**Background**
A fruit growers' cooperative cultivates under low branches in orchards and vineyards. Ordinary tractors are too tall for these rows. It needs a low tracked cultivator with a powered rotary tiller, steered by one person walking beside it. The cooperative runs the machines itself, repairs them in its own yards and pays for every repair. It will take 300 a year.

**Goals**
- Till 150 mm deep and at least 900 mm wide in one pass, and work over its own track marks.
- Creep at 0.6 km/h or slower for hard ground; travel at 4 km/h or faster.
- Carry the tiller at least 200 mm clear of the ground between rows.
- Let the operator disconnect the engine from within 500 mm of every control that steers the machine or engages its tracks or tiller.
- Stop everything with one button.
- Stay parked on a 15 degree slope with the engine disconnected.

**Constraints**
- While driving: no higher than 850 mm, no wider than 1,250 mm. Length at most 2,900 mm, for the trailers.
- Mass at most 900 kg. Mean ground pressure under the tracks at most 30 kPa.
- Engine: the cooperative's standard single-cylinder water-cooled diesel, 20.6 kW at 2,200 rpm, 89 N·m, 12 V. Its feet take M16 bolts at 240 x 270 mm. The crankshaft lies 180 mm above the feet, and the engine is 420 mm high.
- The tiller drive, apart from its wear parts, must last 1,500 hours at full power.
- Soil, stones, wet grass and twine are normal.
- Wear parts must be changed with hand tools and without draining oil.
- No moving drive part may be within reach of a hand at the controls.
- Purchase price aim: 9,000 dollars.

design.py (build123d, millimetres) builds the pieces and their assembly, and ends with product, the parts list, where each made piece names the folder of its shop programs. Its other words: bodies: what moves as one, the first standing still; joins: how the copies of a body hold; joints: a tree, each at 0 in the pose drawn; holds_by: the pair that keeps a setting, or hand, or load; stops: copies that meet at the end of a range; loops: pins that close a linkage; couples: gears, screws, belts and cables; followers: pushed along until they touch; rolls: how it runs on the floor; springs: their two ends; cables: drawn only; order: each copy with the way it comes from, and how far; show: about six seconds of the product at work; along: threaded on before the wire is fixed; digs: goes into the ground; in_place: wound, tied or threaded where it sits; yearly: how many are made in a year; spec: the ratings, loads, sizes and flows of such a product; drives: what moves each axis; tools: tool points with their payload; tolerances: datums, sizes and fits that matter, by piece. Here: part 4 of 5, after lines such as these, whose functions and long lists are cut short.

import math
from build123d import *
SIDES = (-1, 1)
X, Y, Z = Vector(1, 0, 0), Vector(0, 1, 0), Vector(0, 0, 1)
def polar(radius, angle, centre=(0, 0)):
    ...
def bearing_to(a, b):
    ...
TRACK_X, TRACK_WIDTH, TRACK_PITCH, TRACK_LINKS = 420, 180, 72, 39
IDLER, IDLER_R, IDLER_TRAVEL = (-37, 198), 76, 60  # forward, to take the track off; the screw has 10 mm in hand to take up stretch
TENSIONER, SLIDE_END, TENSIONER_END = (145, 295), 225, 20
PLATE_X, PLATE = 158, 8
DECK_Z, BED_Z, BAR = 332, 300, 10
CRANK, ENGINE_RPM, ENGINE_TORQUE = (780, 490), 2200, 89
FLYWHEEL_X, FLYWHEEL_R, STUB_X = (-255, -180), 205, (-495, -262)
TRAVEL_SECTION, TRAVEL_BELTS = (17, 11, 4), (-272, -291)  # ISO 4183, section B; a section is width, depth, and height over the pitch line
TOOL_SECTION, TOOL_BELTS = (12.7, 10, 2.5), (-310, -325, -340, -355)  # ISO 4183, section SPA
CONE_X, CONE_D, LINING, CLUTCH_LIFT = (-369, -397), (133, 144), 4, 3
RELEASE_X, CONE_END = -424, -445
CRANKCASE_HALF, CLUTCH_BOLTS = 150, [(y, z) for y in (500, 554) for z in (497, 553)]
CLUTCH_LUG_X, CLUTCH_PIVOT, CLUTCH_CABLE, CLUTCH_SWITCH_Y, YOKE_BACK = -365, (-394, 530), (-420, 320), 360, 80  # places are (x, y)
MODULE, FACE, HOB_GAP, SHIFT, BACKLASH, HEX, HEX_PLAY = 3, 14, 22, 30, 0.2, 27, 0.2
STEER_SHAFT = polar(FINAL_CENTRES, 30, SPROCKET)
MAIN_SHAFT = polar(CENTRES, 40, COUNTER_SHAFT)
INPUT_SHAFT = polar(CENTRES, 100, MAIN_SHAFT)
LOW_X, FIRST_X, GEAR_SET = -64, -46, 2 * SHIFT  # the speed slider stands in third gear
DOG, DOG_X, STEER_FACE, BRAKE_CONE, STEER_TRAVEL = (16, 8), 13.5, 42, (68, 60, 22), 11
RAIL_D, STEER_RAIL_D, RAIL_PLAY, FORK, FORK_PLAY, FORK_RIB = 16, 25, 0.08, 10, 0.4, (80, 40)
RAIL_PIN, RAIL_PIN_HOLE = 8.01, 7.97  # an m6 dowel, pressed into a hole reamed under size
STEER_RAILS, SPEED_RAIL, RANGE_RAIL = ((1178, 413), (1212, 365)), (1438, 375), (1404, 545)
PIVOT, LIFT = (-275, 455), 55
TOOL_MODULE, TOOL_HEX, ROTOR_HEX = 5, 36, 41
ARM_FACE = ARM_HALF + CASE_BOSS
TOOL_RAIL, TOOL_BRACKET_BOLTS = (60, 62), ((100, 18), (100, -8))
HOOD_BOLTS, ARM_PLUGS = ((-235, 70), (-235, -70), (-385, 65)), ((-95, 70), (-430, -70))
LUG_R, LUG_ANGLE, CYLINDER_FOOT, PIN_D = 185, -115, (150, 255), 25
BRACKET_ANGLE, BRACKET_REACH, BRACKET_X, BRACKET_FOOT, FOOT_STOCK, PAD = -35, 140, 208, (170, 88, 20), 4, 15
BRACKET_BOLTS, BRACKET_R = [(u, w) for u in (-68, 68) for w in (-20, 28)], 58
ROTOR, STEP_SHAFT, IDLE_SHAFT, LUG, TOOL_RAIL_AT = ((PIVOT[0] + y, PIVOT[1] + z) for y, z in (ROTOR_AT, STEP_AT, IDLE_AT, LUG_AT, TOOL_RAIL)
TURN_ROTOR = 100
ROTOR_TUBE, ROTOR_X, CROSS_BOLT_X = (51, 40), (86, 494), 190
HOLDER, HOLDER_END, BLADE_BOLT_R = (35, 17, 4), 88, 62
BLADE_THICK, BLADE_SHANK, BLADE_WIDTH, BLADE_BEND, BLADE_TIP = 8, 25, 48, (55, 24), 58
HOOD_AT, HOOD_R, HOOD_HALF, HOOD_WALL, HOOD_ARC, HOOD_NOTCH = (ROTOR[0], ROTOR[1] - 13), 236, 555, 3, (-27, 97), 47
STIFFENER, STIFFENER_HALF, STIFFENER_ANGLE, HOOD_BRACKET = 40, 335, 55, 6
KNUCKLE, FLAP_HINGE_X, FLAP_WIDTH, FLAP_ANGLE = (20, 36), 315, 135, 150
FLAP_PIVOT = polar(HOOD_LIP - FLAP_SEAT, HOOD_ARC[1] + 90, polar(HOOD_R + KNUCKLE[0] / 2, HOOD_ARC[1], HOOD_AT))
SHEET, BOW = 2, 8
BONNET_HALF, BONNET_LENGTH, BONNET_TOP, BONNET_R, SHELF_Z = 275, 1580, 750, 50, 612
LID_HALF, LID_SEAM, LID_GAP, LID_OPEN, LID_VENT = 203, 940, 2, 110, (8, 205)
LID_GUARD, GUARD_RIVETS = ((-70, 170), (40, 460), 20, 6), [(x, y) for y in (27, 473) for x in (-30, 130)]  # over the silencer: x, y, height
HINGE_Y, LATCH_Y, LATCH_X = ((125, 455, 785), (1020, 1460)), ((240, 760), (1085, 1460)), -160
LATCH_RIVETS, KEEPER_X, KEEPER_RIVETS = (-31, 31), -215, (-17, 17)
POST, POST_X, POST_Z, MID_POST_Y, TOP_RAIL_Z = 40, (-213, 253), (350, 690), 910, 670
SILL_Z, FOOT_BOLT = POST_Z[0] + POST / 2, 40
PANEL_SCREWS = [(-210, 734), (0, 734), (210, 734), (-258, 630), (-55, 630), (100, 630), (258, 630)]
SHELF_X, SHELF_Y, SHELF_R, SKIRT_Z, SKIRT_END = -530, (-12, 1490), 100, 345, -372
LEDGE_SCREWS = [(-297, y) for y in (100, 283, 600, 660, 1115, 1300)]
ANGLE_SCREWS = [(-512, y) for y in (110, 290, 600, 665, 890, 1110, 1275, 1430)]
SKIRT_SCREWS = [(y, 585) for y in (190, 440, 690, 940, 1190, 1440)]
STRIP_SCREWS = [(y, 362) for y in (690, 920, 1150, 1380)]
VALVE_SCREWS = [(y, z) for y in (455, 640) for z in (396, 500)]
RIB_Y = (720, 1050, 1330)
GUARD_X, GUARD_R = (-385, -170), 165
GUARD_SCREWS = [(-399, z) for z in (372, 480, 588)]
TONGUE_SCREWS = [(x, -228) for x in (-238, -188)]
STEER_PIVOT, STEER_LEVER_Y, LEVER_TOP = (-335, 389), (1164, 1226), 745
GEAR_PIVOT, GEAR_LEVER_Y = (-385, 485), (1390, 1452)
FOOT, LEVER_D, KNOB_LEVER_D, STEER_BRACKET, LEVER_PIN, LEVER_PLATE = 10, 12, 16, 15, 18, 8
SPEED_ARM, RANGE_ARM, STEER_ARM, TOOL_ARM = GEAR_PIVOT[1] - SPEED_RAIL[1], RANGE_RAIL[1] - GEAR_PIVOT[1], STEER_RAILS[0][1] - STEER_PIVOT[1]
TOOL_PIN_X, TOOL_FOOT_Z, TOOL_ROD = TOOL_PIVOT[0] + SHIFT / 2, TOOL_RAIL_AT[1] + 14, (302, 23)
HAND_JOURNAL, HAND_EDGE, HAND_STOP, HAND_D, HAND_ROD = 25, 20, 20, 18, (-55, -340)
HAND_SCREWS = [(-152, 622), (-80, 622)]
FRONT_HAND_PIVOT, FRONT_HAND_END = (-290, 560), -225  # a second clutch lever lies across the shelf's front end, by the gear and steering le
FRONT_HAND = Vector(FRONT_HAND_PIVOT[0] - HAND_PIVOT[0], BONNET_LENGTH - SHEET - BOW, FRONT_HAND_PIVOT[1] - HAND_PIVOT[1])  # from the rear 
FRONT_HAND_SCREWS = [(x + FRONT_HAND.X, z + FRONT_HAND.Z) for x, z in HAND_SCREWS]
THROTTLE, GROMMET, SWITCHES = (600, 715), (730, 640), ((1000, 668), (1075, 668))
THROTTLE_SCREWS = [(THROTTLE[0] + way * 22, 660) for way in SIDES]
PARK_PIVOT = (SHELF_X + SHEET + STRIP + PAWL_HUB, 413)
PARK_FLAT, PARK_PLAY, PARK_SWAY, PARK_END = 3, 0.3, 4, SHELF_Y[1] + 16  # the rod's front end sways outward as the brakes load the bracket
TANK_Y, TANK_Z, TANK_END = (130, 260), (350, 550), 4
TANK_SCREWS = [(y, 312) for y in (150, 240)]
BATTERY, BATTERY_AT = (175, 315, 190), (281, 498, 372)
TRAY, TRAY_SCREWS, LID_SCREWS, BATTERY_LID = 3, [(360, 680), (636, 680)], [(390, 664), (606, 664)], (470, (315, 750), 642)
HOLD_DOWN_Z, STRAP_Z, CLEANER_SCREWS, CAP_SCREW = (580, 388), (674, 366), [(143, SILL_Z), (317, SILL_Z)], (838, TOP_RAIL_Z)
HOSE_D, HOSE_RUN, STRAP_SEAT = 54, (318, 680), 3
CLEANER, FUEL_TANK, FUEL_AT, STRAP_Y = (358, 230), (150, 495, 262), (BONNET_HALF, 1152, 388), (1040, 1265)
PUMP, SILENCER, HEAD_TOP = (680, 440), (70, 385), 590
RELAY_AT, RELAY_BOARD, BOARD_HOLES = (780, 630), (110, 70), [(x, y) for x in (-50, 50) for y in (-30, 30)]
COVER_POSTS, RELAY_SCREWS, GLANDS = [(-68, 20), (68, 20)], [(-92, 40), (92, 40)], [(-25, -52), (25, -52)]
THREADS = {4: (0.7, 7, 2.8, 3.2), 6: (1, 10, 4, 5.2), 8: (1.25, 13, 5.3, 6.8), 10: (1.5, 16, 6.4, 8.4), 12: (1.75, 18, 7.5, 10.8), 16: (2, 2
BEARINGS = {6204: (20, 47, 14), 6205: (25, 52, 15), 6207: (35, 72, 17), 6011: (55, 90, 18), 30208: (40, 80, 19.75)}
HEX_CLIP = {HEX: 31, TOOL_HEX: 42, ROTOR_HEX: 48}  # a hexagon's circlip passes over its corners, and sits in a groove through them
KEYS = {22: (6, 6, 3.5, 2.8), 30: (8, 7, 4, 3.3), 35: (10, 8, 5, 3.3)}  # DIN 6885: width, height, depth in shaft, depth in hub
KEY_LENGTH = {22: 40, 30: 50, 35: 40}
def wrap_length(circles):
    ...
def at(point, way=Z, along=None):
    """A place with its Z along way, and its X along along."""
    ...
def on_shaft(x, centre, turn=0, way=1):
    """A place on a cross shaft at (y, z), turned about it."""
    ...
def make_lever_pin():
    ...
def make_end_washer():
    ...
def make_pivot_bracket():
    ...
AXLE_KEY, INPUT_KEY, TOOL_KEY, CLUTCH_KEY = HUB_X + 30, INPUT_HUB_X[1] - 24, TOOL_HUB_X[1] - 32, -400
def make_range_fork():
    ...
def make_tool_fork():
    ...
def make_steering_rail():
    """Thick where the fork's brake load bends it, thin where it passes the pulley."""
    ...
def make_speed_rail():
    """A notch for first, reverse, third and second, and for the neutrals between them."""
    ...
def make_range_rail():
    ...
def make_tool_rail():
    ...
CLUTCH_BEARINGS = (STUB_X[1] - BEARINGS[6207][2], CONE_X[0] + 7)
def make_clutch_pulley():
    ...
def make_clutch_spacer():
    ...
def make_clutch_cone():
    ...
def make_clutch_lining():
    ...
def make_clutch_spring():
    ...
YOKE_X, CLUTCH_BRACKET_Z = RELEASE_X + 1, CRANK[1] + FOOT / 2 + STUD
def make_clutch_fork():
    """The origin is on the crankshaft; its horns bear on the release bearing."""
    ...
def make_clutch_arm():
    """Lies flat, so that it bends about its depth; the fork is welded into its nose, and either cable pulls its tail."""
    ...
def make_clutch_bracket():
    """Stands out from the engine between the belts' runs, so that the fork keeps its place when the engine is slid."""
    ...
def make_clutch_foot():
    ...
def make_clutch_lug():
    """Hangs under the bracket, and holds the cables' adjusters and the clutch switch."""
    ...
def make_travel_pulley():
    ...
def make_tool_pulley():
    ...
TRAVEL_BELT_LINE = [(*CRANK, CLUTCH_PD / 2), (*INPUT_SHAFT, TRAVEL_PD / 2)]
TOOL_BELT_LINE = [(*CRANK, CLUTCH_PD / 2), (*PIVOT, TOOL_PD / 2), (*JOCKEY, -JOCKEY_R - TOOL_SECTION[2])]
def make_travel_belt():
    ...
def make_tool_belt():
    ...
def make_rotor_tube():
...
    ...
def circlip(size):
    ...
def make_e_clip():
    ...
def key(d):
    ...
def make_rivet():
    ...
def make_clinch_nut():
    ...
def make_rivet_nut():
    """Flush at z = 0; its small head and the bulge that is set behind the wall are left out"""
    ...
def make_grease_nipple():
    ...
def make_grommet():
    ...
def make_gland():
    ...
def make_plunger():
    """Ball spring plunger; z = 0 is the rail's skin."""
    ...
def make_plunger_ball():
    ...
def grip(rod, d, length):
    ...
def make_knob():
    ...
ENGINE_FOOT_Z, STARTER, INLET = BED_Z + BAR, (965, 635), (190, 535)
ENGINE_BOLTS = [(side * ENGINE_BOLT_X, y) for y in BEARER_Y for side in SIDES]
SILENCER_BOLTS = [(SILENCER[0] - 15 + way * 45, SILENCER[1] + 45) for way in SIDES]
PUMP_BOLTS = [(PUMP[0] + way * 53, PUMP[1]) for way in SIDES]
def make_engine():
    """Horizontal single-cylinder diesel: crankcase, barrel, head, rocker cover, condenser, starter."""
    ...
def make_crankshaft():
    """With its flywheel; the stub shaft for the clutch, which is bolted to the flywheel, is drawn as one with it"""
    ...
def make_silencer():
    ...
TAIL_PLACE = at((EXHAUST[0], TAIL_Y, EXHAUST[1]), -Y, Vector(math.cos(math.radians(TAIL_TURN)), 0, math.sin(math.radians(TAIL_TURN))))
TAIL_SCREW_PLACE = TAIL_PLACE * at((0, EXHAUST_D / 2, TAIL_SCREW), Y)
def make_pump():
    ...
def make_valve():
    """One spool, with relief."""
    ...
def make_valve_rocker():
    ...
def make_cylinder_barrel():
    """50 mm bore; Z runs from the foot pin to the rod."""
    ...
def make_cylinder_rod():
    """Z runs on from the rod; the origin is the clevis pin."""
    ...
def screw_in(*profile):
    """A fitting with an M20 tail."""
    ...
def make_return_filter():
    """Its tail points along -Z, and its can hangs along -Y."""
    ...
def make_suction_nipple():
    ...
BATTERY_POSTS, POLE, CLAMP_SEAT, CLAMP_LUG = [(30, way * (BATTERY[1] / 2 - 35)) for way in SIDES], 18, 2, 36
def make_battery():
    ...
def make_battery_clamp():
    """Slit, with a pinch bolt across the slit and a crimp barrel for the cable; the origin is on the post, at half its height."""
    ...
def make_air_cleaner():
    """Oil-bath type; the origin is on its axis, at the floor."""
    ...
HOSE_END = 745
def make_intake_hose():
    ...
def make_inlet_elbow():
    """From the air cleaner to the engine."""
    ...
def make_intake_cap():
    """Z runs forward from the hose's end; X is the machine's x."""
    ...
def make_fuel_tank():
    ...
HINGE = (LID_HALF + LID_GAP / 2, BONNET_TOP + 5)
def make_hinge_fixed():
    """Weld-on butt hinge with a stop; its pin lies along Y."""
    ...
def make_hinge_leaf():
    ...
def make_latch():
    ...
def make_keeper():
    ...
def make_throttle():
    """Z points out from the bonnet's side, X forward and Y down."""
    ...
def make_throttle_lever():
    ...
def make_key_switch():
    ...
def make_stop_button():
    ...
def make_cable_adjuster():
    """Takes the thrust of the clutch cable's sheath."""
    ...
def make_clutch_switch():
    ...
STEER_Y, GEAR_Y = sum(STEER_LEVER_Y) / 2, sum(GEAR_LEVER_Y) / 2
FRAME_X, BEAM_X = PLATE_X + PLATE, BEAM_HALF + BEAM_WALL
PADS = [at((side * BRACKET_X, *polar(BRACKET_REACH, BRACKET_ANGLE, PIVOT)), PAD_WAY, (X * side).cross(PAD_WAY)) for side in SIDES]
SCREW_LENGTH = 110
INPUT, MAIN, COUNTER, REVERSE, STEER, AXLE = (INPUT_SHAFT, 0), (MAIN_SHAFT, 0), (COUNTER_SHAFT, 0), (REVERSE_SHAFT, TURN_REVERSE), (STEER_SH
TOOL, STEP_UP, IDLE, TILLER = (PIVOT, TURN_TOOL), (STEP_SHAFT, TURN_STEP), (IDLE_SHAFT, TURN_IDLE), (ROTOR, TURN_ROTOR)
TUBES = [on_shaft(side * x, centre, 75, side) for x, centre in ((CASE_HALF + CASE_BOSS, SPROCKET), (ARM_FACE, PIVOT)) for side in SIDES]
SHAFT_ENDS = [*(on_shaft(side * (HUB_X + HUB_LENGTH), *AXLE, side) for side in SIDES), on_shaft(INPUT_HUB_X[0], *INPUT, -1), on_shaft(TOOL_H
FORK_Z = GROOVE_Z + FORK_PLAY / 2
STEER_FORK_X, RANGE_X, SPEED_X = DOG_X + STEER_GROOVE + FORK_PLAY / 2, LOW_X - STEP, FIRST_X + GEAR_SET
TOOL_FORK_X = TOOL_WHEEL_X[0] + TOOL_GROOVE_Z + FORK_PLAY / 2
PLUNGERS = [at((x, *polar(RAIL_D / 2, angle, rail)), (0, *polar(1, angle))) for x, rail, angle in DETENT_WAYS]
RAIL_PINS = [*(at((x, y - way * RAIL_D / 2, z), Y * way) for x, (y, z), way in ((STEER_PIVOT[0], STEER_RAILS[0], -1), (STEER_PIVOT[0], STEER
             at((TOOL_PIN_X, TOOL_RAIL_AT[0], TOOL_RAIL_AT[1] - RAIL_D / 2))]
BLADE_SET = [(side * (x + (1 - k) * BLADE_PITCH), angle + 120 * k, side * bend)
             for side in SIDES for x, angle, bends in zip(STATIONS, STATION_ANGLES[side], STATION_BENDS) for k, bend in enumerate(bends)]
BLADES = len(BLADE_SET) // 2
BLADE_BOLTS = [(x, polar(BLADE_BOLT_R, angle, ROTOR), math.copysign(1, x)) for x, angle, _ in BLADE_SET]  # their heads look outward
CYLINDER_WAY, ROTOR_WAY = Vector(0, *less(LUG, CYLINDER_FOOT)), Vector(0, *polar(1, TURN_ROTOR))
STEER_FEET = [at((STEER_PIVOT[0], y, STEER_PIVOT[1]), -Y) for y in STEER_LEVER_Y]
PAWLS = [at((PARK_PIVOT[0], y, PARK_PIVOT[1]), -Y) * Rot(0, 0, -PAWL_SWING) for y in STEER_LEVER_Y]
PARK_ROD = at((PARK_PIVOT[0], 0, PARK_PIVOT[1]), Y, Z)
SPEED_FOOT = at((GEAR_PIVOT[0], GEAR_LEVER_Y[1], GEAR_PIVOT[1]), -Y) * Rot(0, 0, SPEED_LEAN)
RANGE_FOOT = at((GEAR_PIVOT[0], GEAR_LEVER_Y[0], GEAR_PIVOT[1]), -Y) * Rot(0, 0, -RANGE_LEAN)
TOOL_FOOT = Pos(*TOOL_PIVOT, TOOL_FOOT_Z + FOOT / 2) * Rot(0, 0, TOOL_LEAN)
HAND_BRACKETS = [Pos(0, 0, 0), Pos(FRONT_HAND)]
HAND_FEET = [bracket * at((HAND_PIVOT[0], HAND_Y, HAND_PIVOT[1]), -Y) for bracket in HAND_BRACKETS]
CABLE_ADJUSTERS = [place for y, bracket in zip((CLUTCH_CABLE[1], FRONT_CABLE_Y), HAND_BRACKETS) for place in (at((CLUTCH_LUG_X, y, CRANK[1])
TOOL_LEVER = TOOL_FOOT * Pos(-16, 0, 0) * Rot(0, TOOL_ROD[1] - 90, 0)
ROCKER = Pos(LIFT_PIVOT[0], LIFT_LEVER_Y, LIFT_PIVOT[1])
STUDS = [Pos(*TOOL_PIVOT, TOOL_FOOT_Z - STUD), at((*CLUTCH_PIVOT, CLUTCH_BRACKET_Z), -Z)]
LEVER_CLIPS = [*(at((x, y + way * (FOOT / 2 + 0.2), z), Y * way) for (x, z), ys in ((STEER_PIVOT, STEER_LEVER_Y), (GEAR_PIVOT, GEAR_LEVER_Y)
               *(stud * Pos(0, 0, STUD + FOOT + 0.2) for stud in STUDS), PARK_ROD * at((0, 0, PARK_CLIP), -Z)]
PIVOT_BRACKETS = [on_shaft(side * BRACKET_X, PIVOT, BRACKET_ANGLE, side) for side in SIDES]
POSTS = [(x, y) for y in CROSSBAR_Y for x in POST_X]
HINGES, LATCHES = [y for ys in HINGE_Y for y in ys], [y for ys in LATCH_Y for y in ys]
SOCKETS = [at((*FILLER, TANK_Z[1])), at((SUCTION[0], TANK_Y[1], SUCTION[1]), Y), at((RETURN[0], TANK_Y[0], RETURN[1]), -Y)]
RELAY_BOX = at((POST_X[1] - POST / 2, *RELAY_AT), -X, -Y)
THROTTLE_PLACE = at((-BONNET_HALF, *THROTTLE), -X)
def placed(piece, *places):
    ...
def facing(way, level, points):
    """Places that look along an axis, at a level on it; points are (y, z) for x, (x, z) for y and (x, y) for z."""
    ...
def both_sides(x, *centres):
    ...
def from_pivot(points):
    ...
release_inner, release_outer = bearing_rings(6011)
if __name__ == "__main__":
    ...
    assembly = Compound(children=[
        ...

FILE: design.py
        on_shaft(RANGE_X + FORK_Z, INPUT_SHAFT, bearing_to(INPUT_SHAFT, RANGE_RAIL)) * make_range_fork(),  # Range fork-1
        on_shaft(TOOL_FORK_X, PIVOT, bearing_to(PIVOT, TOOL_RAIL_AT)) * make_tool_fork(),  # Tool fork-1
        *placed(make_steering_rail(), *(on_shaft(0, rail) for rail in STEER_RAILS)),  # Steering rail
        on_shaft(0, SPEED_RAIL) * make_speed_rail(),  # Speed rail-1
        on_shaft(0, RANGE_RAIL) * make_range_rail(),  # Range rail-1
        on_shaft(0, TOOL_RAIL_AT, 90) * make_tool_rail(),  # Tool rail-1
        *placed(plain_rod(RAIL_PIN, 32), *RAIL_PINS),  # Rail pin
        *placed(make_plunger(), *PLUNGERS),  # Detent
        *placed(make_plunger_ball(), *PLUNGERS),  # Detent ball
        *placed(make_lever_pin(), *(at((x, y, z), Y) for (x, z), y in ((STEER_PIVOT, STEER_Y), (GEAR_PIVOT, GEAR_Y)))),  # Lever pin
        *placed(make_lever_stud(), *STUDS),  # Lever stud
        *placed(make_e_clip(), *LEVER_CLIPS),  # Lever clip
        *placed(make_steering_foot(), *STEER_FEET),  # Steering foot
        *placed(make_steering_lever(), *(foot * at((0, STEER_FOOT_TOP, 0), Y) for foot in STEER_FEET)),  # Steering lever
        *placed(make_parking_pawl(), *PAWLS),  # Parking pawl
        PARK_ROD * Pos(0, 0, STEER_Y) * make_parking_bush(),  # Parking bush-1
        PARK_ROD * make_parking_rod(),  # Parking rod-1
        at((PARK_PIVOT[0], PARK_END, PARK_PIVOT[1]), -Y) * make_parking_handle(),  # Parking handle-1
        SPEED_FOOT * make_speed_foot(),  # Speed foot-1
        SPEED_FOOT * at((0, SPEED_FOOT_TOP, 0), Y) * make_speed_lever(),  # Speed lever-1
        RANGE_FOOT * make_range_foot(),  # Range foot-1
        RANGE_FOOT * at((0, RANGE_FOOT_TOP, 0), Y) * make_range_lever(),  # Range lever-1
        TOOL_FOOT * make_tool_foot(),  # Tool foot-1
        TOOL_LEVER * make_tool_lever(),  # Tool lever-1
        Pos(0, *PIVOT) * make_tool_lever_bracket(),  # Tool lever bracket-1
        *placed(hex_bolt(8, 25), *facing(X, ARM_FACE + LEVER_PLATE, from_pivot(TOOL_BRACKET_BOLTS))),  # Lever bracket bolt
        *placed(make_hand_foot(), *HAND_FEET),  # Hand foot
        HAND_FEET[0] * at((HAND_ROD[0], 0, 0), -X) * make_hand_lever(),  # Hand lever-1
        HAND_FEET[1] * at((HAND_ROD[0], 0, 0), -X) * make_front_hand_lever(),  # Front hand lever-1
        *placed(make_hand_bracket(), *HAND_BRACKETS),  # Hand bracket
        *placed(make_hand_stud(), *(foot * Pos(0, 0, -FOOT / 2 - HAND_SHOULDER) for foot in HAND_FEET)),  # Hand stud
        *placed(make_hand_stop(), *(foot * Pos(*HAND_STOP_AT, -FOOT / 2 - HAND_SHOULDER) for foot in HAND_FEET)),  # Hand stop
        *placed(circlip(HAND_JOURNAL), *(foot * Pos(0, 0, FOOT / 2 + 0.2) for foot in HAND_FEET)),  # Hand circlip
        *placed(make_cable_sleeve(), *(foot * Pos(*HAND_PIN, FOOT / 2) for foot in HAND_FEET)),  # Cable sleeve
        *placed(hex_bolt(10, 20), *(foot * Pos(*HAND_PIN, 1.5 * FOOT) for foot in HAND_FEET)),  # Cable bolt
        ROCKER * Pos(0, 0, 25) * make_lift_lever(),  # Lift lever-1
        *placed(grip(LEVER_D, 26, 80), *(foot * at((0, STEER_FOOT_TOP + STEER_ROD, 0), Y) for foot in STEER_FEET)),  # Steering grip

        ROCKER * Pos(0, 0, 25 + LIFT_ROD) * grip(LEVER_D, 24, 60),  # Lift grip-1
        *placed(grip(HAND_D, 28, 85), *(foot * at((end, 0, 0), -X) for foot, end in zip(HAND_FEET, (HAND_ROD[1], FRONT_HAND_END)))),  # Hand grip
        *placed(make_knob(), RANGE_FOOT * at((0, RANGE_FOOT_TOP + RANGE_ROD, 0), Y), TOOL_LEVER * Pos(0, 0, TOOL_ROD[0])),  # Knob

        Pos(0, 0, 0) * make_engine(),  # Engine-1
        on_shaft(0, CRANK) * make_crankshaft(),  # Crankshaft-1
        *placed(hex_bolt(16, 50), *facing(-Z, BED_Z - 3, ENGINE_BOLTS)),  # Engine bolt
        *placed(plain_ring(17, 30, 0, 3), *facing(-Z, BED_Z, ENGINE_BOLTS)),  # Engine washer
        *placed(nut(16), *facing(Z, ENGINE_FOOT_Z + 20, ENGINE_BOLTS)),  # Engine nut
        on_shaft(0, CRANK) * make_clutch_pulley(),  # Clutch pulley-1
        on_shaft(0, CRANK) * make_clutch_spacer(),  # Clutch spacer-1
        on_shaft(CLUTCH_BEARINGS[1], CRANK, 0, -1) * circlip(35),  # Pulley circlip-1
        on_shaft(0, CRANK) * make_clutch_cone(),  # Clutch cone-1
        on_shaft(0, CRANK) * make_clutch_lining(),  # Clutch lining-1
        on_shaft(RELEASE_X, CRANK, 0, -1) * release_inner,  # Release bearing inner-1
        on_shaft(RELEASE_X, CRANK, 0, -1) * release_outer,  # Release bearing outer-1
        on_shaft(RELEASE_X - BEARINGS[6011][2], CRANK, 0, -1) * circlip(55),  # Release circlip-1
        on_shaft(STUB_X[0], CRANK) * make_clutch_spring(),  # Clutch spring-1
        on_shaft(YOKE_X, CRANK) * make_clutch_fork(),  # Clutch fork-1
        Pos(0, 0, CRANK[1]) * make_clutch_arm(),  # Clutch arm-1
        Pos(0, 0, CLUTCH_BRACKET_Z) * make_clutch_bracket(),  # Clutch bracket-1
        Pos(-CRANKCASE_HALF, 0, 0) * make_clutch_foot(),  # Clutch foot-1
        Pos(CLUTCH_LUG_X, 0, 0) * make_clutch_lug(),  # Clutch lug-1
        *placed(hex_bolt(10, 25), *facing(-X, -CRANKCASE_HALF - BAR, CLUTCH_BOLTS)),  # Clutch bolt
        at((CLUTCH_LUG_X, CLUTCH_SWITCH_Y, CRANK[1]), X) * make_clutch_switch(),  # Clutch switch-1
        *placed(make_cable_adjuster(), *CABLE_ADJUSTERS),  # Cable adjuster
        on_shaft(0, *INPUT) * make_travel_pulley(),  # Travel pulley-1
        on_shaft(0, *TOOL) * make_tool_pulley(),  # Tool pulley-1
        *placed(make_travel_belt(), *(on_shaft(x, (0, 0)) for x in TRAVEL_BELTS)),  # Travel belt
        *placed(make_tool_belt(), *(on_shaft(x, (0, 0)) for x in TOOL_BELTS)),  # Tool belt
        on_shaft(INPUT_KEY, *INPUT) * key(22),  # Input key-1
        *placed(key(30), *(on_shaft(side * AXLE_KEY, *AXLE) for side in SIDES), on_shaft(TOOL_KEY, *TOOL)),  # Hub key
        on_shaft(CLUTCH_KEY, CRANK) * key(35),  # Clutch key-1
        *placed(make_end_washer(), *SHAFT_ENDS),  # End washer
        *placed(hex_bolt(10, 25), *(end * Pos(0, 0, 6) for end in SHAFT_ENDS)),  # End bolt

        *placed(make_pivot_bracket(), *PIVOT_BRACKETS),  # Pivot bracket
        *placed(make_grease_nipple(), *(bracket * at((-BRACKET_R, 0, 0), -X) for bracket in PIVOT_BRACKETS)),  # Grease nipple
        *placed(hex_bolt(12, 35), *(pad * Pos(u, w, PAD) for pad in PADS for u, w in BRACKET_BOLTS)),  # Pivot bolt
        at((0, *CYLINDER_FOOT), CYLINDER_WAY) * make_cylinder_barrel(),  # Cylinder barrel-1
        at((0, *LUG), CYLINDER_WAY) * make_cylinder_rod(),  # Cylinder rod-1
        *placed(make_cylinder_pin(), on_shaft(0, CYLINDER_FOOT), on_shaft(0, LUG)),  # Cylinder pin
        *placed(circlip(25), *both_sides(CYLINDER_PIN_HALF, CYLINDER_FOOT, LUG)),  # Pin circlip
        *placed(make_rotor_tube(), *(on_shaft(side * ROTOR_X[0], *TILLER, side) for side in SIDES)),  # Rotor tube
        *placed(make_seal_cup(), *(on_shaft(side * ROTOR_X[0], *TILLER, -side) for side in SIDES)),  # Seal cup
        *placed(hex_bolt(12, 70), *(at((side * CROSS_BOLT_X, *polar(ROTOR_TUBE[0] / 2, TURN_ROTOR, ROTOR)), ROTOR_WAY) for side in SIDES)),  # Cross bolt
        *placed(nut(12, insert=3.6), *(at((side * CROSS_BOLT_X, *polar(-ROTOR_TUBE[0] / 2, TURN_ROTOR, ROTOR)), -ROTOR_WAY) for side in SIDES)),  # Cross nut
        *placed(make_blade_holder(), *(at((x, *ROTOR), (0, *polar(1, angle)), (0, *polar(1, angle + 90))) for x, angle, _ in BLADE_SET)),  # Blade holder
        *placed(make_left_blade(), *(on_shaft(x + BLADE_THICK / 2, ROTOR, angle) for x, angle, bend in BLADE_SET if bend < 0)),  # Left blade
        *placed(make_right_blade(), *(on_shaft(x - BLADE_THICK / 2, ROTOR, angle) for x, angle, bend in BLADE_SET if bend > 0)),  # Right blade
        *placed(hex_bolt(10, 30), *(on_shaft(x + side * HOLDER[1] / 2, centre, 0, side) for x, centre, side in BLADE_BOLTS)),  # Blade bolt
        *placed(nut(10, insert=3), *(on_shaft(x - side * HOLDER[1] / 2, centre, 0, -side) for x, centre, side in BLADE_BOLTS)),  # Blade nut
        Pos(0, *HOOD_AT) * make_hood(),  # Hood-1
        *placed(make_hood_end(), *(Pos(side * (HOOD_HALF - HOOD_WALL / 2), *HOOD_AT) for side in SIDES)),  # Hood end
        on_shaft(0, polar(HOOD_R + STIFFENER / 2, STIFFENER_ANGLE, HOOD_AT), STIFFENER_ANGLE) * make_hood_stiffener(),  # Hood stiffener-1
        *placed(make_hood_bracket(), *(Pos(side * (ARM_FACE + HOOD_BRACKET / 2), *HOOD_AT) for side in SIDES)),  # Hood bracket
        *placed(hex_bolt(12, 25), *both_sides(ARM_FACE + HOOD_BRACKET, *from_pivot(HOOD_BOLTS))),  # Hood bolt
        at((0, *FLAP_PIVOT), (0, *polar(1, FLAP_ANGLE + 90))) * make_flap(),  # Flap-1
        *placed(make_knuckle(), *(on_shaft(side * FLAP_HINGE_X + k * KNUCKLE[1], FLAP_PIVOT) for k in (0, -1, 1) for side in SIDES)),  # Knuckle
        *placed(cap_screw(10, 120), *both_sides(FLAP_HINGE_X + 1.5 * KNUCKLE[1], FLAP_PIVOT)),  # Flap bolt
        *placed(nut(10, insert=3), *(on_shaft(side * (FLAP_HINGE_X - 1.5 * KNUCKLE[1]), FLAP_PIVOT, 0, -side) for side in SIDES)),  # Flap nut

        *placed(make_post(), *facing(Z, POST_Z[0], POSTS)),  # Post
        *placed(make_post_foot(), *(at((x, y, DECK_Z + BAR), Z, X if x < 0 else -X) for x, y in POSTS)),  # Post foot
        *placed(hex_bolt(10, 20), *facing(Z, POST_Z[0], [(x - math.copysign(FOOT_BOLT - 2, x), y) for x, y in POSTS])),  # Foot bolt
        Pos(POST_X[1], MID_POST_Y, SILL_Z + POST / 2) * make_middle_post(),  # Middle post-1
        at((BONNET_HALF - POST / 2, 0, SILL_Z), Y) * make_sill(),  # Sill-1
        at((POST_X[1], 0, TOP_RAIL_Z), Y) * make_top_rail(),  # Top rail-1
        Pos(0, SHEET, 0) * make_rear_bow(),  # Rear bow-1
        Pos(0, LID_SEAM, 0) * make_middle_bow(),  # Middle bow-1
        Pos(0, BONNET_LENGTH - SHEET - BOW, 0) * make_front_bow(),  # Front bow-1
        Pos(0, 0, 0) * make_bonnet_left(),  # Bonnet left-1
        Pos(0, 0, 0) * make_bonnet_right(),  # Bonnet right-1
        Pos(0, 0, PANEL_Z) * make_shelf_ledge(),  # Shelf ledge-1
        *placed(make_shelf_rib(), *(Pos(0, y, PANEL_Z) for y in RIB_Y)),  # Shelf rib
        at((ANGLE_X, 0, PANEL_Z), Y) * make_shelf_angle(),  # Shelf angle-1
        Pos(0, 0, LID_Z) * make_rear_lid(),  # Rear lid-1
        Pos(0, 0, LID_Z) * make_front_lid(),  # Front lid-1
        Pos(0, 0, BONNET_TOP) * make_lid_guard(),  # Lid guard-1
        *placed(make_hinge_fixed(), *(Pos(HINGE[0], y, HINGE[1]) for y in HINGES)),  # Hinge
        *placed(make_hinge_leaf(), *(Pos(HINGE[0], y, HINGE[1]) for y in HINGES)),  # Hinge leaf
        *placed(make_latch(), *(Pos(LATCH_X, y, BONNET_TOP) for y in LATCHES)),  # Latch
        *placed(make_keeper(), *(Pos(KEEPER_X, y, BONNET_TOP) for y in LATCHES)),  # Keeper
        *placed(make_rivet(), *facing(Z, BONNET_TOP + 2, [*((LATCH_X + u, y) for y in LATCHES for u in LATCH_RIVETS), *((KEEPER_X, y + v) for y in LATCHES for v in KEEPER_RIVETS), *GUARD_RIVETS])),  # Rivet
        Pos(0, 0, 0) * make_rear_panel(),  # Rear panel-1
        Pos(0, BONNET_LENGTH - SHEET, 0) * make_front_panel(),  # Front panel-1
        *placed(pan_screw(6, 8, 10.5, 3.3), *facing(-Y, 0, PANEL_SCREWS), *facing(Y, BONNET_LENGTH, PANEL_SCREWS)),  # Panel screw
        *placed(hex_bolt(6, 20), *facing(-Y, -LEVER_PLATE, HAND_SCREWS), *facing(-Y, FRONT_HAND.Y - LEVER_PLATE, FRONT_HAND_SCREWS)),  # Hand bracket screw
        Pos(0, 0, PANEL_Z) * make_shelf(),  # Shelf-1
        Pos(0, 0, 0) * make_side_guard(),  # Side guard-1
        Pos(ANGLE_X, 0, 0) * make_guard_strip(),  # Guard strip-1
        *placed(pan_screw(6, 10, 10.5, 3.3), *facing(Z, SHELF_Z, LEDGE_SCREWS + ANGLE_SCREWS)),  # Shelf screw
        *placed(pan_screw(6, 10, 10.5, 3.3), *facing(-X, SHELF_X, SKIRT_SCREWS + STRIP_SCREWS)),  # Side screw
        *placed(make_rivet_nut(), *facing(X, BONNET_HALF, TOP_RAIL_SCREWS + SILL_SCREWS), *facing(-X, POST_X[1] - POST / 2, INNER_SCREWS)),  # Rivet nut
        Pos(0, 0, 0) * make_belt_guard(),  # Belt guard-1
        Pos(0, 0, 0) * make_belt_guard_band(),  # Belt guard band-1
        *placed(make_clinch_nut(), *facing(Y, SHELF_Y[0] + SHEET, GUARD_SCREWS)),  # Clinch nut
        *placed(make_clinch_nut(), *facing(-Z, PANEL_Z - 4, LEDGE_SCREWS), *facing(-Z, PANEL_Z - 3, ANGLE_SCREWS), *facing(X, ANGLE_X + 3, SKIRT_SCREWS)),  # Shelf nut
        *placed(hex_bolt(6, 10), *facing(-Y, SHELF_Y[0] - SHEET, GUARD_SCREWS), *facing(-Z, PIVOT[1] - GUARD_R, TONGUE_SCREWS)),  # Belt guard screw

        Pos(0, 0, 0) * make_tank_body(),  # Tank body-1
        Pos(0, 0, 0) * make_tank_top(),  # Tank top-1
        *placed(make_tank_end(), *(Pos(side * (PLATE_X - TANK_END / 2), 0, 0) for side in SIDES)),  # Tank end
        *placed(make_tank_socket(), *SOCKETS),  # Tank socket
        *placed(hex_bolt(8, 25), *both_sides(FRAME_X, *TANK_SCREWS)),  # Tank bolt
        *placed(nut(8, insert=2.4), *(place for side in SIDES for place in facing(-X * side, side * TANK_HALF, TANK_SCREWS))),  # Tank nut
        SOCKETS[0] * Pos(0, 0, SOCKET) * screw_in((30, 0), (30, 12), (52, 12), (52, 40, 8)),  # Breather-1
        SOCKETS[1] * Pos(0, 0, SOCKET) * make_suction_nipple(),  # Suction nipple-1
        SOCKETS[2] * Pos(0, 0, SOCKET) * make_return_filter(),  # Return filter-1
        Pos(0, 0, 0) * make_pump(),  # Pump-1
        *placed(hex_bolt(10, 30), *facing(X, 162, PUMP_BOLTS)),  # Pump bolt
        Pos(0, 0, 0) * make_valve(),  # Valve-1
        ROCKER * make_valve_rocker(),  # Valve rocker-1
        *placed(hex_bolt(8, 12), *facing(-X, SHELF_X, VALVE_SCREWS)),  # Valve bolt
        Pos(0, 0, 0) * make_silencer(),  # Silencer-1
        *placed(hex_bolt(10, 25), *facing(Z, HEAD_TOP + 10, SILENCER_BOLTS)),  # Silencer bolt
        TAIL_PLACE * make_tail_pipe(),  # Tail pipe-1
        TAIL_SCREW_PLACE * hex_bolt(6, 8),  # Tail pipe screw-1
        Pos(*CLEANER, 0) * make_air_cleaner(),  # Air cleaner-1
        Pos(0, 0, 0) * make_intake_hose(),  # Intake hose-1
        at((HOSE_RUN[0], HOSE_END, HOSE_RUN[1]), Y) * make_intake_cap(),  # Intake cap-1
        *placed(plain_ring(HOSE_D, HOSE_D + 2, -5, 5), Pos(*CLEANER, 595), at((HOSE_RUN[0], HOSE_END - 14, HOSE_RUN[1]), Y), at((BONNET_HALF - 10, CLEANER[1], INLET[1]), X), at((INLET[0], 343, INLET[1]), Y)),  # Hose clip
        Pos(0, 0, 0) * make_inlet_elbow(),  # Inlet elbow-1
        *placed(hex_bolt(6, 20), *facing(X, BONNET_HALF + 4, CLEANER_SCREWS), *facing(X, BONNET_HALF + 3, [CAP_SCREW])),  # Intake screw
        Pos(*FUEL_AT) * make_fuel_tank(),  # Fuel tank-1
        *placed(make_fuel_strap(), *(Pos(0, y, 0) for y in STRAP_Y)),  # Fuel strap
        *placed(hex_bolt(6, 20), *facing(X, BONNET_HALF + SHEET, [(y, z) for y in STRAP_Y for z in STRAP_Z])),  # Strap screw

        Pos(*BATTERY_AT) * make_battery(),  # Battery-1
        *placed(make_battery_clamp(), *(Pos(*BATTERY_AT) * Pos(*post, BATTERY[2] + POLE / 2) * Rot(0, 0, turn) for post, turn in zip(BATTERY_POSTS, (180, 0)))),  # Battery clamp
        Pos(0, 0, 0) * make_battery_tray(),  # Battery tray-1
        Pos(0, BATTERY_AT[1], 0) * make_battery_strap(),  # Battery strap-1
        Pos(0, 0, 0) * make_battery_lid(),  # Battery lid-1
        *placed(hex_bolt(6, 20), *facing(X, BONNET_HALF + TRAY, TRAY_SCREWS), *facing(X, BONNET_HALF + TRAY + SHEET, LID_SCREWS)),  # Tray screw
        *placed(hex_bolt(6, 10), *(at((x + SHEET, BATTERY_AT[1], z), X) for x, z in zip((BONNET_HALF + TRAY, TRAY_X), HOLD_DOWN_Z))),  # Hold-down screw
        *placed(make_clinch_nut(), *(at((x, BATTERY_AT[1], z), -X) for x, z in zip((BONNET_HALF, TRAY_X - TRAY), HOLD_DOWN_Z))),  # Hold-down nut
        at((-BONNET_HALF, *GROMMET), -X) * make_grommet(),  # Grommet-1
        THROTTLE_PLACE * make_throttle(),  # Throttle-1
        THROTTLE_PLACE * make_throttle_lever(),  # Throttle lever-1
        *placed(pan_screw(6, 12, 10.5, 3.3), *facing(-X, -BONNET_HALF - 3, THROTTLE_SCREWS)),  # Throttle screw
        *placed(nut(6), *facing(X, SHEET - BONNET_HALF, THROTTLE_SCREWS)),  # Throttle nut
        at((-BONNET_HALF, *SWITCHES[0]), -X) * make_key_switch(),  # Key switch-1
        at((-BONNET_HALF, *SWITCHES[1]), -X) * make_stop_button(),  # Stop button-1
        *placed(nut(20, 10), *facing(X, SHEET - BONNET_HALF, SWITCHES)),  # Switch nut
        RELAY_BOX * make_relay_base(),  # Relay base-1
        RELAY_BOX * make_relay_cover(),  # Relay cover-1
        RELAY_BOX * Pos(0, 0, BOARD_Z) * make_relay_board(),  # Relay board-1
        *placed(plain_ring(3, 4.2, 0, BOARD_Z), *(RELAY_BOX * Pos(u, v) for u, v in BOARD_HOLES)),  # Board standoff
        *placed(pan_screw(3, 6, 5.6, 2.4), *(RELAY_BOX * Pos(u, v, BOARD_Z + 1.6) for u, v in BOARD_HOLES)),  # Board screw
        *placed(plain_ring(4, 7.1, 0, COVER_Z), *(RELAY_BOX * Pos(u, v) for u, v in COVER_POSTS)),  # Cover standoff
        *placed(hex_bolt(4, 8), *(RELAY_BOX * Pos(u, v, COVER_Z + 1) for u, v in COVER_POSTS)),  # Cover screw
        *placed(hex_bolt(6, 20), *(RELAY_BOX * Pos(u, v, SHEET) for u, v in RELAY_SCREWS)),  # Relay box screw
        *placed(make_gland(), *(RELAY_BOX * at((u, v, 0), -Z) for u, v in GLANDS)),  # Gland
        *placed(nut(16, 8), *(RELAY_BOX * Pos(u, v, SHEET) for u, v in GLANDS)),  # Gland nut
    ])


# ---------------------------------------------------------------- product

GREEN, CREAM, BLACK, ZINC = "#1f9a3a paint", "#f3edcf paint", "black paint", "zinc steel"
S235, S355, DC01, C45, GEAR_STEEL, SHAFT_STEEL = "mild steel S235", "structural steel S355", "steel DC01", "steel C45", "case-hardening steel 16MnCr5", "alloy steel 42CrMo4"


def made(material, finish, *names):
    return {name: {"folder": name.lower().replace(" ", "_"), "material": material, "finish": finish} for name in names}


def standard(size, *names):
    return {name: {"bought": size} for name in names}


def unit(description, finish, material, grams=None, threads=(), **more):
    """A bought unit, or one of its two parts."""
    return {"bought": description, "finish": finish, "material": material, **({"grams": grams} if grams else {}), **({"threads": list(threads)} if threads else {}), **more}


def thread(d, start, end, pitch=None, male=False):
    return {"male": male, "d": d, "pitch": pitch or THREADS[d][0], "from": list(start), "to": list(end)}


def bearing(name, description):
    return {f"{name} {ring_}": {"bought": description} | ({} if description.startswith("BEARING") else {"finish": "steel", "material": "bearing steel 100Cr6"}) for ring_ in ("inner", "outer")}


def n(name, *numbers):
    """The names of copies; a range stands for all its numbers."""
    return [f"{name}-{k}" for number in numbers or [1] for k in (number if isinstance(number, range) else [number])]


def one(*names):
    return [f"{name}-1" for name in names]


def upto(count, after=0):
    return range(after + 1, after + count + 1)


def rings(name, *numbers):
    return n(f"{name} inner", *numbers) + n(f"{name} outer", *numbers)


def lots(name, *places):
    """The names of a piece's copies, one list for each list of places."""
    return [n(name, upto(len(lot), sum(map(len, places[:k])))) for k, lot in enumerate(places)]


def joined(how, piece, *others):
    return [[other, piece, how] for group_ in others for other in ([group_] if isinstance(group_, str) else group_)]


def pairs(how, firsts, seconds):
    return [[a, b, how] for a, b in zip(firsts, seconds)]


def xyz(vector):
    return [round(v, 4) + 0 for v in vector]


def joint(name, kind, on, point, axis=X, limits=None, **more):
    return {"name": name, "type": kind, "on": on, "moves": name, "at": xyz(point), "axis": xyz(Vector(axis).normalized()), **({"range": [round(v, 3) for v in limits]} if limits else {}), **more}


def shaft(name, centre, on="frame", x=0):
    return joint(name, "hinge", on, (x, *centre))


def gears(follows, drive, driver_teeth, teeth_, *between):
    return {"follows": follows, "drive": drive, "ratio": -driver_teeth / teeth_, "between": list(between)}


def put(copies, way=None, travel=60):
    copies = [copies] if isinstance(copies, str) else copies
    return {"put": copies, **({"from": xyz(Vector(way).normalized()), "travel": travel} if way is not None else {})}


def led(copies, *moves):
    """Put in by several straight moves, given from its place outward."""
    return {"put": [copies] if isinstance(copies, str) else copies, "path": [xyz(move) for move in moves]}


def each(copies, way, travel=60):
    return [put(copy, way, travel) for copy in copies]


def group(name, way, travel, *steps):
    """Built aside, then put in as one."""
    return [{"group": name, "steps": list(steps)}, put(f"@{name}", way, travel)]


def radial(angle):
    return Vector(0, *polar(1, angle))


def cable(d, finish, *points):
    """A point is on the frame, unless it names its body first."""
    points = [point if isinstance(tuple(point)[0], str) else ("frame", point) for point in points]
    ways = [(Vector(b[1]) - Vector(a[1])).normalized() for a, b in zip(points, points[1:])]
    return {"d": d, "finish": finish, "through": [[body, xyz(point), xyz((a + b).normalized())] for (body, point), a, b in zip(points, ways[:1] + ways, ways + ways[-1:])]}


def from_board(k):
    """A loom's way from its terminals through its gland."""
    u, v = GLANDS[k]
    return [(RELAY_BOX * Pos(u, v + up, out)).position for up, out in ((26, 18), (8, 16), (0, 0), (0, -28), (-22, -52))]


MINUS, PLUS = (Vector(BATTERY_AT) + Vector(x, y + way * CLAMP_LUG, BATTERY[2] + POLE / 2) for (x, y), way in zip(BATTERY_POSTS, SIDES))
STARTER_POST = (STARTER[0] + 45, STARTER[1] + 35)
SIDE = {-1: "left", 1: "right"}
NUMBERED = list(zip((1, 2), SIDES))
HUB_PIECES = n("Road wheel", upto(8)) + n("Idler", 1, 2) + n("Carrier roller", 1, 2) + n("Jockey pulley")
HUB_AXLES = n("Wheel axle", upto(8)) + n("Roller axle", upto(5))
HUB_BODIES = [*(f"road wheel {k}" for k in upto(8)), "left idler", "right idler", "left carrier roller", "right carrier roller", "jockey pulley"]
BLADE_NAMES = [f"{SIDE[bend].title()} blade-{sum(other == bend for *_, other in BLADE_SET[:k + 1])}" for k, (*_, bend) in enumerate(BLADE_SET)]

RAILS = [("left steering rail", STEER_RAILS[0]), ("right steering rail", STEER_RAILS[1]), ("speed rail", SPEED_RAIL), ("range rail", RANGE_RAIL), ("tool rail", TOOL_RAIL_AT)]
RAIL_NAMES, FORK_NAMES = n("Steering rail", 1, 2) + one("Speed rail", "Range rail", "Tool rail"), one("Left steering fork", "Right steering fork", "Speed fork", "Range fork", "Tool fork")
SLIDERS = [("left pinion", STEER_SHAFT, -STEER_FORK_X - FORK / 2), ("right pinion", STEER_SHAFT, STEER_FORK_X + FORK / 2), ("speed slider", MAIN_SHAFT, SPEED_X + FORK_Z + FORK / 2),
           ("range slider", INPUT_SHAFT, RANGE_X + FORK_Z + FORK / 2), ("tool slider", PIVOT, TOOL_FORK_X + FORK / 2)]
SLIDER_NAMES = n("Steering pinion", 1, 2) + one("Speed slider", "Range slider", "Tool slider")
STROKES = [(-STEER_TRAVEL, 0), (0, STEER_TRAVEL), (-GEAR_SET, 3 * SHIFT - GEAR_SET), (-SHIFT, 0), (-SHIFT, 0)]
LEVERS = ["left steering lever", "right steering lever", "speed lever", "range lever", "tool lever"]
BRAKES_ON = {lever: round(STEER_SWING, 3) for lever in LEVERS[:2]}
PARKED = BRAKES_ON | {"parking handle": round(PAWL_SWING, 3)}
CLUTCH_LEVERS = ["clutch lever", "front clutch lever"]
SPEED_SWING = math.degrees(math.atan(1.5 * SHIFT / SPEED_ARM))
FORK_SWING = math.degrees(CLUTCH_LIFT + 1) / (CRANK[0] + 15 - CLUTCH_PIVOT[1])
LEDGE_NUTS, ANGLE_NUTS, SKIRT_NUTS = lots("Shelf nut", LEDGE_SCREWS, ANGLE_SCREWS, SKIRT_SCREWS)
RAIL_NUTS, SILL_NUTS, INNER_NUTS = lots("Rivet nut", TOP_RAIL_SCREWS, SILL_SCREWS, INNER_SCREWS)
TENSIONER_TURNS = 360 * IDLER_TRAVEL / THREADS[20][0]
FITTING = [thread(20, (0, 0, 0), (0, 0, -14), 1.5, True)]
PANEL_THREAD = [thread(20, (0, 0, 0), (0, 0, -18), 1.5, True)]
ENGINE = "single-cylinder water-cooled diesel engine 20.6 kW 2200 rpm, 12 V starter, alternator, fuel lift pump and fuel solenoid"
CYLINDER, VALVE = "hydraulic cylinder 50/28 x 170, 16 MPa", "hydraulic lever valve, one spool, 40 l/min, relief 14 MPa"
PLUNGER, HINGE_UNIT, THROTTLE_UNIT = "ball spring plunger M10 x 19, heavy spring, 54 to 112 N", "weld-on butt hinge 70 x 40 with stop", "friction throttle control"


def wheel_steps(k):
    """A wheel with its bearings, axle and collars."""
    return [put(HUB_PIECES[k - 1]), put(rings("Wheel bearing", 2 * k - 1), -X, 30), put(HUB_AXLES[k - 1], X, 140), put(rings("Wheel bearing", 2 * k), X, 30),
            put(n("Axle collar", 2 * k - 1), -X, 15), put(n("Axle collar", 2 * k), X, 15)]


def strung(way, travel, *copies):
    return each([name for group_ in copies for name in ([group_] if isinstance(group_, str) else group_)], way, travel)


def bearings_on(name, left, right, travel=25):
    """Each is pressed on by its inner ring, while the shaft's other end stands on the anvil."""
    return [put(rings(name, number), X * side, travel) for number, side in zip((left, right), SIDES)]


def with_rail(k, centre):
    """A fork, welded on its rail, goes into its slider's groove."""
    return group(RAILS[k][0], radial(bearing_to(centre, RAILS[k][1])), 90, put(RAIL_NAMES[k]), put(FORK_NAMES[k], X, 300), *[put(n("Fork rib", k + 1), radial(bearing_to(RAILS[k][1], centre)), 20)] * (k < 2))


def tube_steps(k, side, *inside):
    """A bearing at the tube's far end is drawn on by its inner ring, with a sleeve and a stud in the shaft's end thread."""
    return [*group(f"tube {k}", X * side, 320, put(n("Axle tube", k)), *(put(copies, X * side, 40) for copies in inside)),
            *(led(n("Tube screw", 4 * k - 3 + i), X * side * 35, (TUBES[k - 1] * Rot(0, 0, 90 * i)).x_axis.direction * 500) for i in range(4))]


def rotor_steps(number, side):
    steps = [put(n("Rotor tube", number)), put(n("Seal cup", number), -X * side, 20)]
    for k in upto(BLADES, BLADES * (number - 1)):
        way = radial(BLADE_SET[k - 1][1])
        steps += [put(n("Blade holder", k), way, 20), put(BLADE_NAMES[k - 1], way, 70), put(n("Blade bolt", k), X * side, 32), put(n("Blade nut", k), -X * side, 15)]
    return [*group(f"{SIDE[side]} rotor", X * side, 130, *steps), put(n("Cross bolt", number), ROTOR_WAY, 75), put(n("Cross nut", number), -ROTOR_WAY, 22)]


def clutch_lever_steps(k, rod):
    return [*group(f"hand bracket {k}", -Y, 30, put(n("Hand bracket", k)), put(n("Hand stud", k) + n("Hand stop", k), -Y, 20), put(n("Cable adjuster", 2 * k), -Z, 20)), put(n("Hand bracket screw", 2 * k - 1, 2 * k), -Y, 23),
            *group(CLUTCH_LEVERS[k - 1], -Y, 25, put(n("Hand foot", k)), put(rod, -X, 20), put(n("Hand grip", k), -X, 90)),
            put(n("Hand circlip", k), -Y, 15), put(n("Cable sleeve", k), -Y, 15), put(n("Cable bolt", k), -Y, 23)]


def shaft_end(k, side):
    return [put(n("End washer", k), X * side, 15), put(n("End bolt", k), X * side, 28)]


product = {
    "name": "Tracked orchard cultivator with rotary tiller",
    "yearly": 300,
    "pieces": {
        **made(S355, BLACK, "Frame plate", "Engine bearer", "Pivot pad", "Cylinder lug", "Track beam", "Track guard", "Idler fork", "Hood bracket",
               "Steering bracket", "Jockey bracket", "Outrigger"),
        **made("wear steel 450 HB", BLACK, "Sprocket"),
        "Tensioner end": made(S355, BLACK, "Tensioner end")["Tensioner end"] | {"threads": [thread(20, (0, 0, 0), (0, 0, TENSIONER_END))]},
        **made(S235, BLACK, "Rear crossmember", "Front crossmember", "Crossbar", "Gear lever bracket", "Guard strip", "Guard lug", "Roller cheek", "Tensioner tube",
               "Idler slide", "Slide cap", "Tank end", "Tank socket"),
        **made(S355, BLACK, "Sprocket hub", "Rotor tube", "Blade holder"),
        **made(DC01, BLACK, "Tank body", "Tank top", "Battery strap", "Fuel strap", "Seal cup"),
        **made("ductile iron", BLACK, "Arm case left", "Arm case right", "Axle tube", "Pivot bracket", "Road wheel", "Idler", "Carrier roller"),
        **made("cast iron", BLACK, "Travel case left", "Travel case right", "Clutch pulley", "Travel pulley", "Tool pulley", "Jockey pulley"),
        **made("cast iron", "cast iron", "Brake cup"),
        **made(C45, "steel", "Wheel axle", "Roller axle", "Clutch cone", "Clutch spacer", "Spring seat"),
        **made(C45, ZINC, "Lever pin", "Parking bush", "Cylinder pin", "End washer", "Axle collar", "Cable sleeve"),
        **made(SHAFT_STEEL, ZINC, "Lift lever"),
        **made(SHAFT_STEEL, "steel", "Input shaft", "Main shaft", "Counter shaft", "Reverse shaft", "Steering shaft", "Half axle", "Tool shaft", "Step shaft", "Idle shaft", "Rotor shaft"),
        **made(GEAR_STEEL, "steel", "Range slider", "Speed slider", "High gear", "Low gear", "Counter pinion", "Second gear", "Third gear", "Reverse pinion", "Centre gear", "Steering pinion",
               "Bull gear", "Tool slider", "Tool wheel", "Step pinion", "Idle gear", "Rotor gear"),
        **made(S355, "steel", "Left steering fork", "Right steering fork", "Fork rib", "Speed fork", "Range fork", "Tool fork", "Steering rail", "Speed rail", "Range rail", "Tool rail"),
        **made(S355, ZINC, "Lever stud", "Steering foot", "Steering lever", "Speed foot", "Speed lever", "Range foot", "Range lever", "Tool foot", "Tool lever", "Tool lever bracket",
               "Hand foot", "Hand lever", "Front hand lever", "Hand bracket", "Hand stud", "Hand stop", "Clutch fork", "Clutch arm", "Clutch bracket", "Clutch foot", "Clutch lug",
               "Parking pawl", "Parking rod", "Parking handle"),
        **made("spring steel", "steel", "Steering spring", "Clutch spring"),
        **made("phenolic laminate", "#5a4632 plastic", "Clutch lining"),
        **made(SHAFT_STEEL, BLACK, "Left blade", "Right blade"),
        **made(S235, GREEN, "Hood", "Hood end", "Hood stiffener", "Flap", "Knuckle", "Post", "Post foot", "Middle post", "Sill", "Top rail", "Rear bow", "Middle bow", "Front bow",
               "Shelf ledge", "Shelf rib", "Shelf angle", "Battery tray"),
        **made(DC01, GREEN, "Bonnet left", "Bonnet right", "Rear lid", "Front lid", "Lid guard", "Rear panel", "Front panel", "Shelf", "Side guard"),
        **made(DC01, CREAM, "Belt guard", "Belt guard band", "Battery lid"),
        **made(DC01, ZINC, "Relay base", "Relay cover"),
        **made("stainless steel 304", "stainless steel 304", "Tail pipe"),
        **made("FR4", "green plastic", "Relay board"),

        # Screws without a lock nut go in with thread lock, which also seals those that reach the oil; the gear cases are closed on liquid gasket
        **standard("ISO4017 M6x8", "Tail pipe screw"),
        **standard("ISO4017 M6x10", "Belt guard screw", "Hold-down screw"),
        **standard("ISO4017 M6x20", "Intake screw", "Strap screw", "Tray screw", "Relay box screw", "Hand bracket screw"),
        **standard("ISO4017 M8x12", "Valve bolt", "Track guard bolt"),
        **standard("ISO4017 M8x25", "Lever bracket bolt", "Tank bolt"),
        **standard("ISO4017 M10x20", "Foot bolt", "Cable bolt"),
        **standard("ISO4017 M10x25", "End bolt", "Silencer bolt", "Clutch bolt"),
        **standard("ISO4017 M10x30", "Blade bolt", "Pump bolt"),
        **standard("ISO4017 M12x25", "Axle bolt", "Hood bolt"),
        **standard("ISO4017 M12x30", "Gearbox bolt"),
        **standard("ISO4017 M12x35", "Pivot bolt"),
        **standard("ISO4017 M12x70", "Cross bolt"),
        **standard("ISO4017 M16x50", "Engine bolt"),
        **standard(f"ISO4017 M20x{SCREW_LENGTH}", "Tensioner screw"),
        **standard("ISO4762 M8x20", "Case screw"),
        **standard("ISO4762 M10x30", "Tube screw"),
        "Flap bolt": {"bought": "ISO4762 M10x120", "finish": ZINC},  # turned with a key, as its head lies close on the hood
        **standard("ISO7380 M6x8", "Panel screw"),
        **standard("ISO7380 M6x10", "Shelf screw", "Side screw"),
        **standard("ISO7380 M6x12", "Throttle screw"),
        **standard("ISO7045 M3x6", "Board screw"),
        **standard("ISO4017 M4x8", "Cover screw"),
        **standard("ISO4032 M6", "Throttle nut"),
        **standard("ISO4032 M16", "Engine nut"),
        **standard("ISO4035 M20", "Tensioner nut"),
        **standard("ISO4035 M20x1.5", "Switch nut"),
        **standard("ISO4035 M16x1.5", "Gland nut"),
        **standard("ISO7040 M8", "Tank nut"),
        **standard("ISO7040 M10", "Blade nut", "Flap nut"),
        **standard("ISO7040 M12", "Cross nut"),
        **standard("ISO7089 M16", "Engine washer"),
        **standard("ISO2338 8x20", "Case dowel"),
        **standard("DIN6799 9", "Lever clip"),
        **standard("RIVET 4x4", "Rivet"),
        **standard("CLINCH M6", "Clinch nut", "Shelf nut", "Hold-down nut"),
        **standard("STANDOFF M3x10", "Board standoff"),
        **standard("STANDOFF M4x40", "Cover standoff"),
        **standard("GLAND M16", "Gland"),
        **bearing("Wheel bearing", "ball bearing 6204-2RS 20 x 47 x 14"),
        **bearing("Gearbox bearing", "BEARING 6205"),
        **bearing("Shaft bearing", "ball bearing 6207-2RS 35 x 72 x 17"),
        **bearing("Release bearing", "ball bearing 6011-2RS 55 x 90 x 18"),
        **bearing("Rotor bearing", "tapered roller bearing 30208 40 x 80 x 19.75"),
        "Rotor shim": unit("shim rings DIN 988 63 x 80, a pack chosen for 0.05 of end play", "steel", "spring steel"),
        "Rail pin": unit("hardened dowel pin ISO 8734 8 m6 x 32", "steel", "bearing steel 100Cr6"),
        "Oil plug": unit("taper plug DIN 906 M16 x 1.5", ZINC, S235, threads=[thread(16, (0, 0, 0), (0, 0, -10), 1.5, True)]),
        "Grease nipple": unit("grease nipple DIN 71412 A M8 x 1", ZINC, S235, threads=[thread(8, (0, 0, 0), (0, 0, -5.5), 1, True)]),
        "Rivet nut": unit("blind rivet nut M6, small head", ZINC, S235, threads=[thread(6, (0, 0, -5), (0, 0, -15))]),
        "Grommet": unit("rubber grommet 11 x 16 x 2", "black rubber", "rubber EPDM"),
        **{name: unit(f"circlip DIN 471 {size}", "blackened steel", "spring steel", flexible=True)
           for name, size in (("Hand circlip", HAND_JOURNAL), ("Pin circlip", 25), ("Gear circlip", HEX_CLIP[HEX]), ("Pulley circlip", 35), ("Wheel circlip", HEX_CLIP[TOOL_HEX]),
                              ("Rotor circlip", HEX_CLIP[ROTOR_HEX]), ("Release circlip", 55))},
        **{name: unit(f"parallel key DIN 6885 A {KEYS[d][0]} x {KEYS[d][1]} x {KEY_LENGTH[d]}", "steel", C45) for name, d in (("Input key", 22), ("Hub key", 30), ("Clutch key", 35))},
        **{name: unit(description, "black rubber", "rubber NBR") for name, description in (
            ("Hub seal", "radial shaft seal 45 x 72 x 8"), ("Input seal", "radial shaft seal 25 x 42 x 7"), ("Rotor seal", "double-lip radial shaft seal 40 x 68 x 10"), ("End cap", "bore sealing cap 72 x 8"))},
        "Axle washer": unit("large washer ISO 7093 M12", ZINC, S235),
        "Track": unit(f"rubber track belt {TRACK_WIDTH} x {TRACK_PITCH} x {TRACK_LINKS}, steel cords and cores", "black rubber", "rubber NR", 21000),
        "Travel belt": unit(f"V-belt BX {(wrap_length(TRAVEL_BELT_LINE) - 43) / 25.4:.0f}", "black rubber", "rubber CR"),  # sold by the inside length in inches, 43 mm under the pitch length
        "Tool belt": unit(f"cogged narrow V-belt XPA {wrap_length(TOOL_BELT_LINE):.0f}, ISO 4184", "black rubber", "rubber CR"),  # sold by the pitch length, and fitted as a matched set
        "Engine": unit(ENGINE, "dark grey paint", "cast iron", 135000, [*(thread(10, (x, y, HEAD_TOP), (x, y, HEAD_TOP - 25)) for x, y in SILENCER_BOLTS), *(thread(10, (150, y, z), (125, y, z)) for y, z in PUMP_BOLTS),
                                                                         *(thread(10, (-CRANKCASE_HALF, y, z), (20 - CRANKCASE_HALF, y, z)) for y, z in CLUTCH_BOLTS)]),
        "Crankshaft": unit(ENGINE, "dark grey paint", "cast iron", 50000, [thread(10, (0, 0, STUB_X[0]), (0, 0, STUB_X[0] + 26))]),
        "Silencer": unit("exhaust silencer 100 x 285", BLACK, S235, 2500, [thread(6, *(xyz((TAIL_SCREW_PLACE * Pos(0, 0, z)).position) for z in (-2.2, -7)))]),
        "Air cleaner": unit("oil-bath air cleaner 150", BLACK, DC01, 2200),
        "Intake hose": unit("intake hose 48", "grey plastic", "rubber EPDM", 500),
        "Inlet elbow": unit("hose elbow 48, 90 degrees", "black rubber", "rubber FKM", 150),  # it carries the cleaner's oil mist past the silencer
        "Intake cap": unit("intake cap 48 with bracket", "black plastic", "PP", 200),
        "Hose clip": unit("worm-drive hose clip 40-60", ZINC, "stainless steel 304", flexible=True),
        "Fuel tank": unit("diesel tank 17 l with cap and tap", "black plastic", "HDPE", 2000),
        "Pump": unit("hydraulic gear pump 6 ml/rev 16 MPa, flange with two bolts", "aluminium", "aluminium A380", 2200),
        "Valve": unit(VALVE, BLACK, "cast iron", 3500, [thread(8, (ANGLE_X, y, z), (ANGLE_X + 12, y, z)) for y, z in VALVE_SCREWS]),
        "Valve rocker": unit(VALVE, ZINC, C45, 100, [thread(10, (0, 0, 25), (0, 0, 6))]),
        "Cylinder barrel": unit(CYLINDER, "#a02018 paint", S355, 3500),
        "Cylinder rod": unit(CYLINDER, "chrome", C45, 2300),
        "Breather": unit("filler breather M20 x 1.5", "chrome", DC01, 90, FITTING),
        "Suction nipple": unit("hose nipple 19, M20 x 1.5", ZINC, S235, 70, FITTING),
        "Return filter": unit("spin-on return filter 25 um, M20 x 1.5", "#7a1c14 paint", DC01, 900, FITTING),
        "Battery": unit("lead-acid starter battery 12 V 80 Ah", "black plastic", "PP", 19000),
        "Battery clamp": unit("battery terminal clamp for 25 mm2 cable", "chrome", "brass C360"),
        "Key switch": unit("ignition key switch 12 V 30 A, off-run-start", "black plastic", "zinc", 90, PANEL_THREAD),
        "Stop button": unit("latching emergency stop button 12 V 10 A", "black plastic", "PA6", 50, PANEL_THREAD),
        "Clutch switch": unit("two-wire inductive proximity switch M12, 4 mm, 12 V 200 mA, with lock nut", "chrome", "brass C360", 40, [thread(12, (0, 0, 0), (0, 0, -30), 1, True)]),
        "Cable adjuster": unit("Bowden cable adjuster M10 with nylon bush", ZINC, S235, threads=[thread(10, (0, 0, 0), (0, 0, -14), male=True)]),
        "Throttle": unit(THROTTLE_UNIT, "black plastic", "PA6", 150),
        "Throttle lever": unit(THROTTLE_UNIT, "black plastic", "PA6", 60),
        "Detent": unit(PLUNGER, "blackened steel", C45, threads=[thread(10, (0, 0, 19), (0, 0, 0.5), male=True)]),
        "Detent ball": unit(PLUNGER, "steel", "bearing steel 100Cr6"),
        "Hinge": unit(HINGE_UNIT, GREEN, S235),
        "Hinge leaf": unit(HINGE_UNIT, GREEN, S235),
        "Latch": unit("toggle latch 100", ZINC, DC01, 50),
        "Keeper": unit("keeper for toggle latch", ZINC, DC01),
        "Steering grip": unit("push-on grip 12 x 80", "black rubber", "TPE"),
        "Lift grip": unit("push-on grip 12 x 60", "black rubber", "TPE"),
        "Hand grip": unit("push-on grip 18 x 85", "black rubber", "TPE"),
        "Knob": unit("ball knob 40 with M10 stud", "black plastic", "PA6", 50, [thread(10, (0, 0, 0), (0, 0, -15), male=True)]),
    },
    "bodies": {
        "frame": [],
        **{body: [HUB_PIECES[k], *n("Wheel bearing outer", 2 * k + 1, 2 * k + 2)] for k, body in enumerate(HUB_BODIES)},
        **{f"{SIDE[side]} idler fork": [*(f"{name}-{k}" for name in ("Idler fork", "Idler slide", "Slide cap", "Roller axle")),
                                        *(copy for name in ("Wheel bearing inner", "Axle collar", "Axle bolt") for copy in n(name, 15 + 2 * k, 16 + 2 * k))] for k, side in NUMBERED},
        **{f"{SIDE[side]} tensioner": n("Tensioner screw", k) + n("Tensioner nut", k) for k, side in NUMBERED},
        "crank": [*one("Crankshaft", "Clutch spacer", "Pulley circlip", "Clutch key", "Clutch spring"), *n("Shaft bearing inner", 12, 13), "End washer-5", "End bolt-5"],
        "clutch pulley": ["Clutch pulley-1", *n("Shaft bearing outer", 12, 13)],
        "clutch cone": one("Clutch cone", "Clutch lining", "Release bearing inner", "Release circlip"),
        "release bearing": one("Release bearing outer"),
        "clutch fork": one("Clutch fork", "Clutch arm"),
        "clutch lever": one("Hand foot", "Hand lever", "Hand grip", "Cable sleeve", "Cable bolt"),
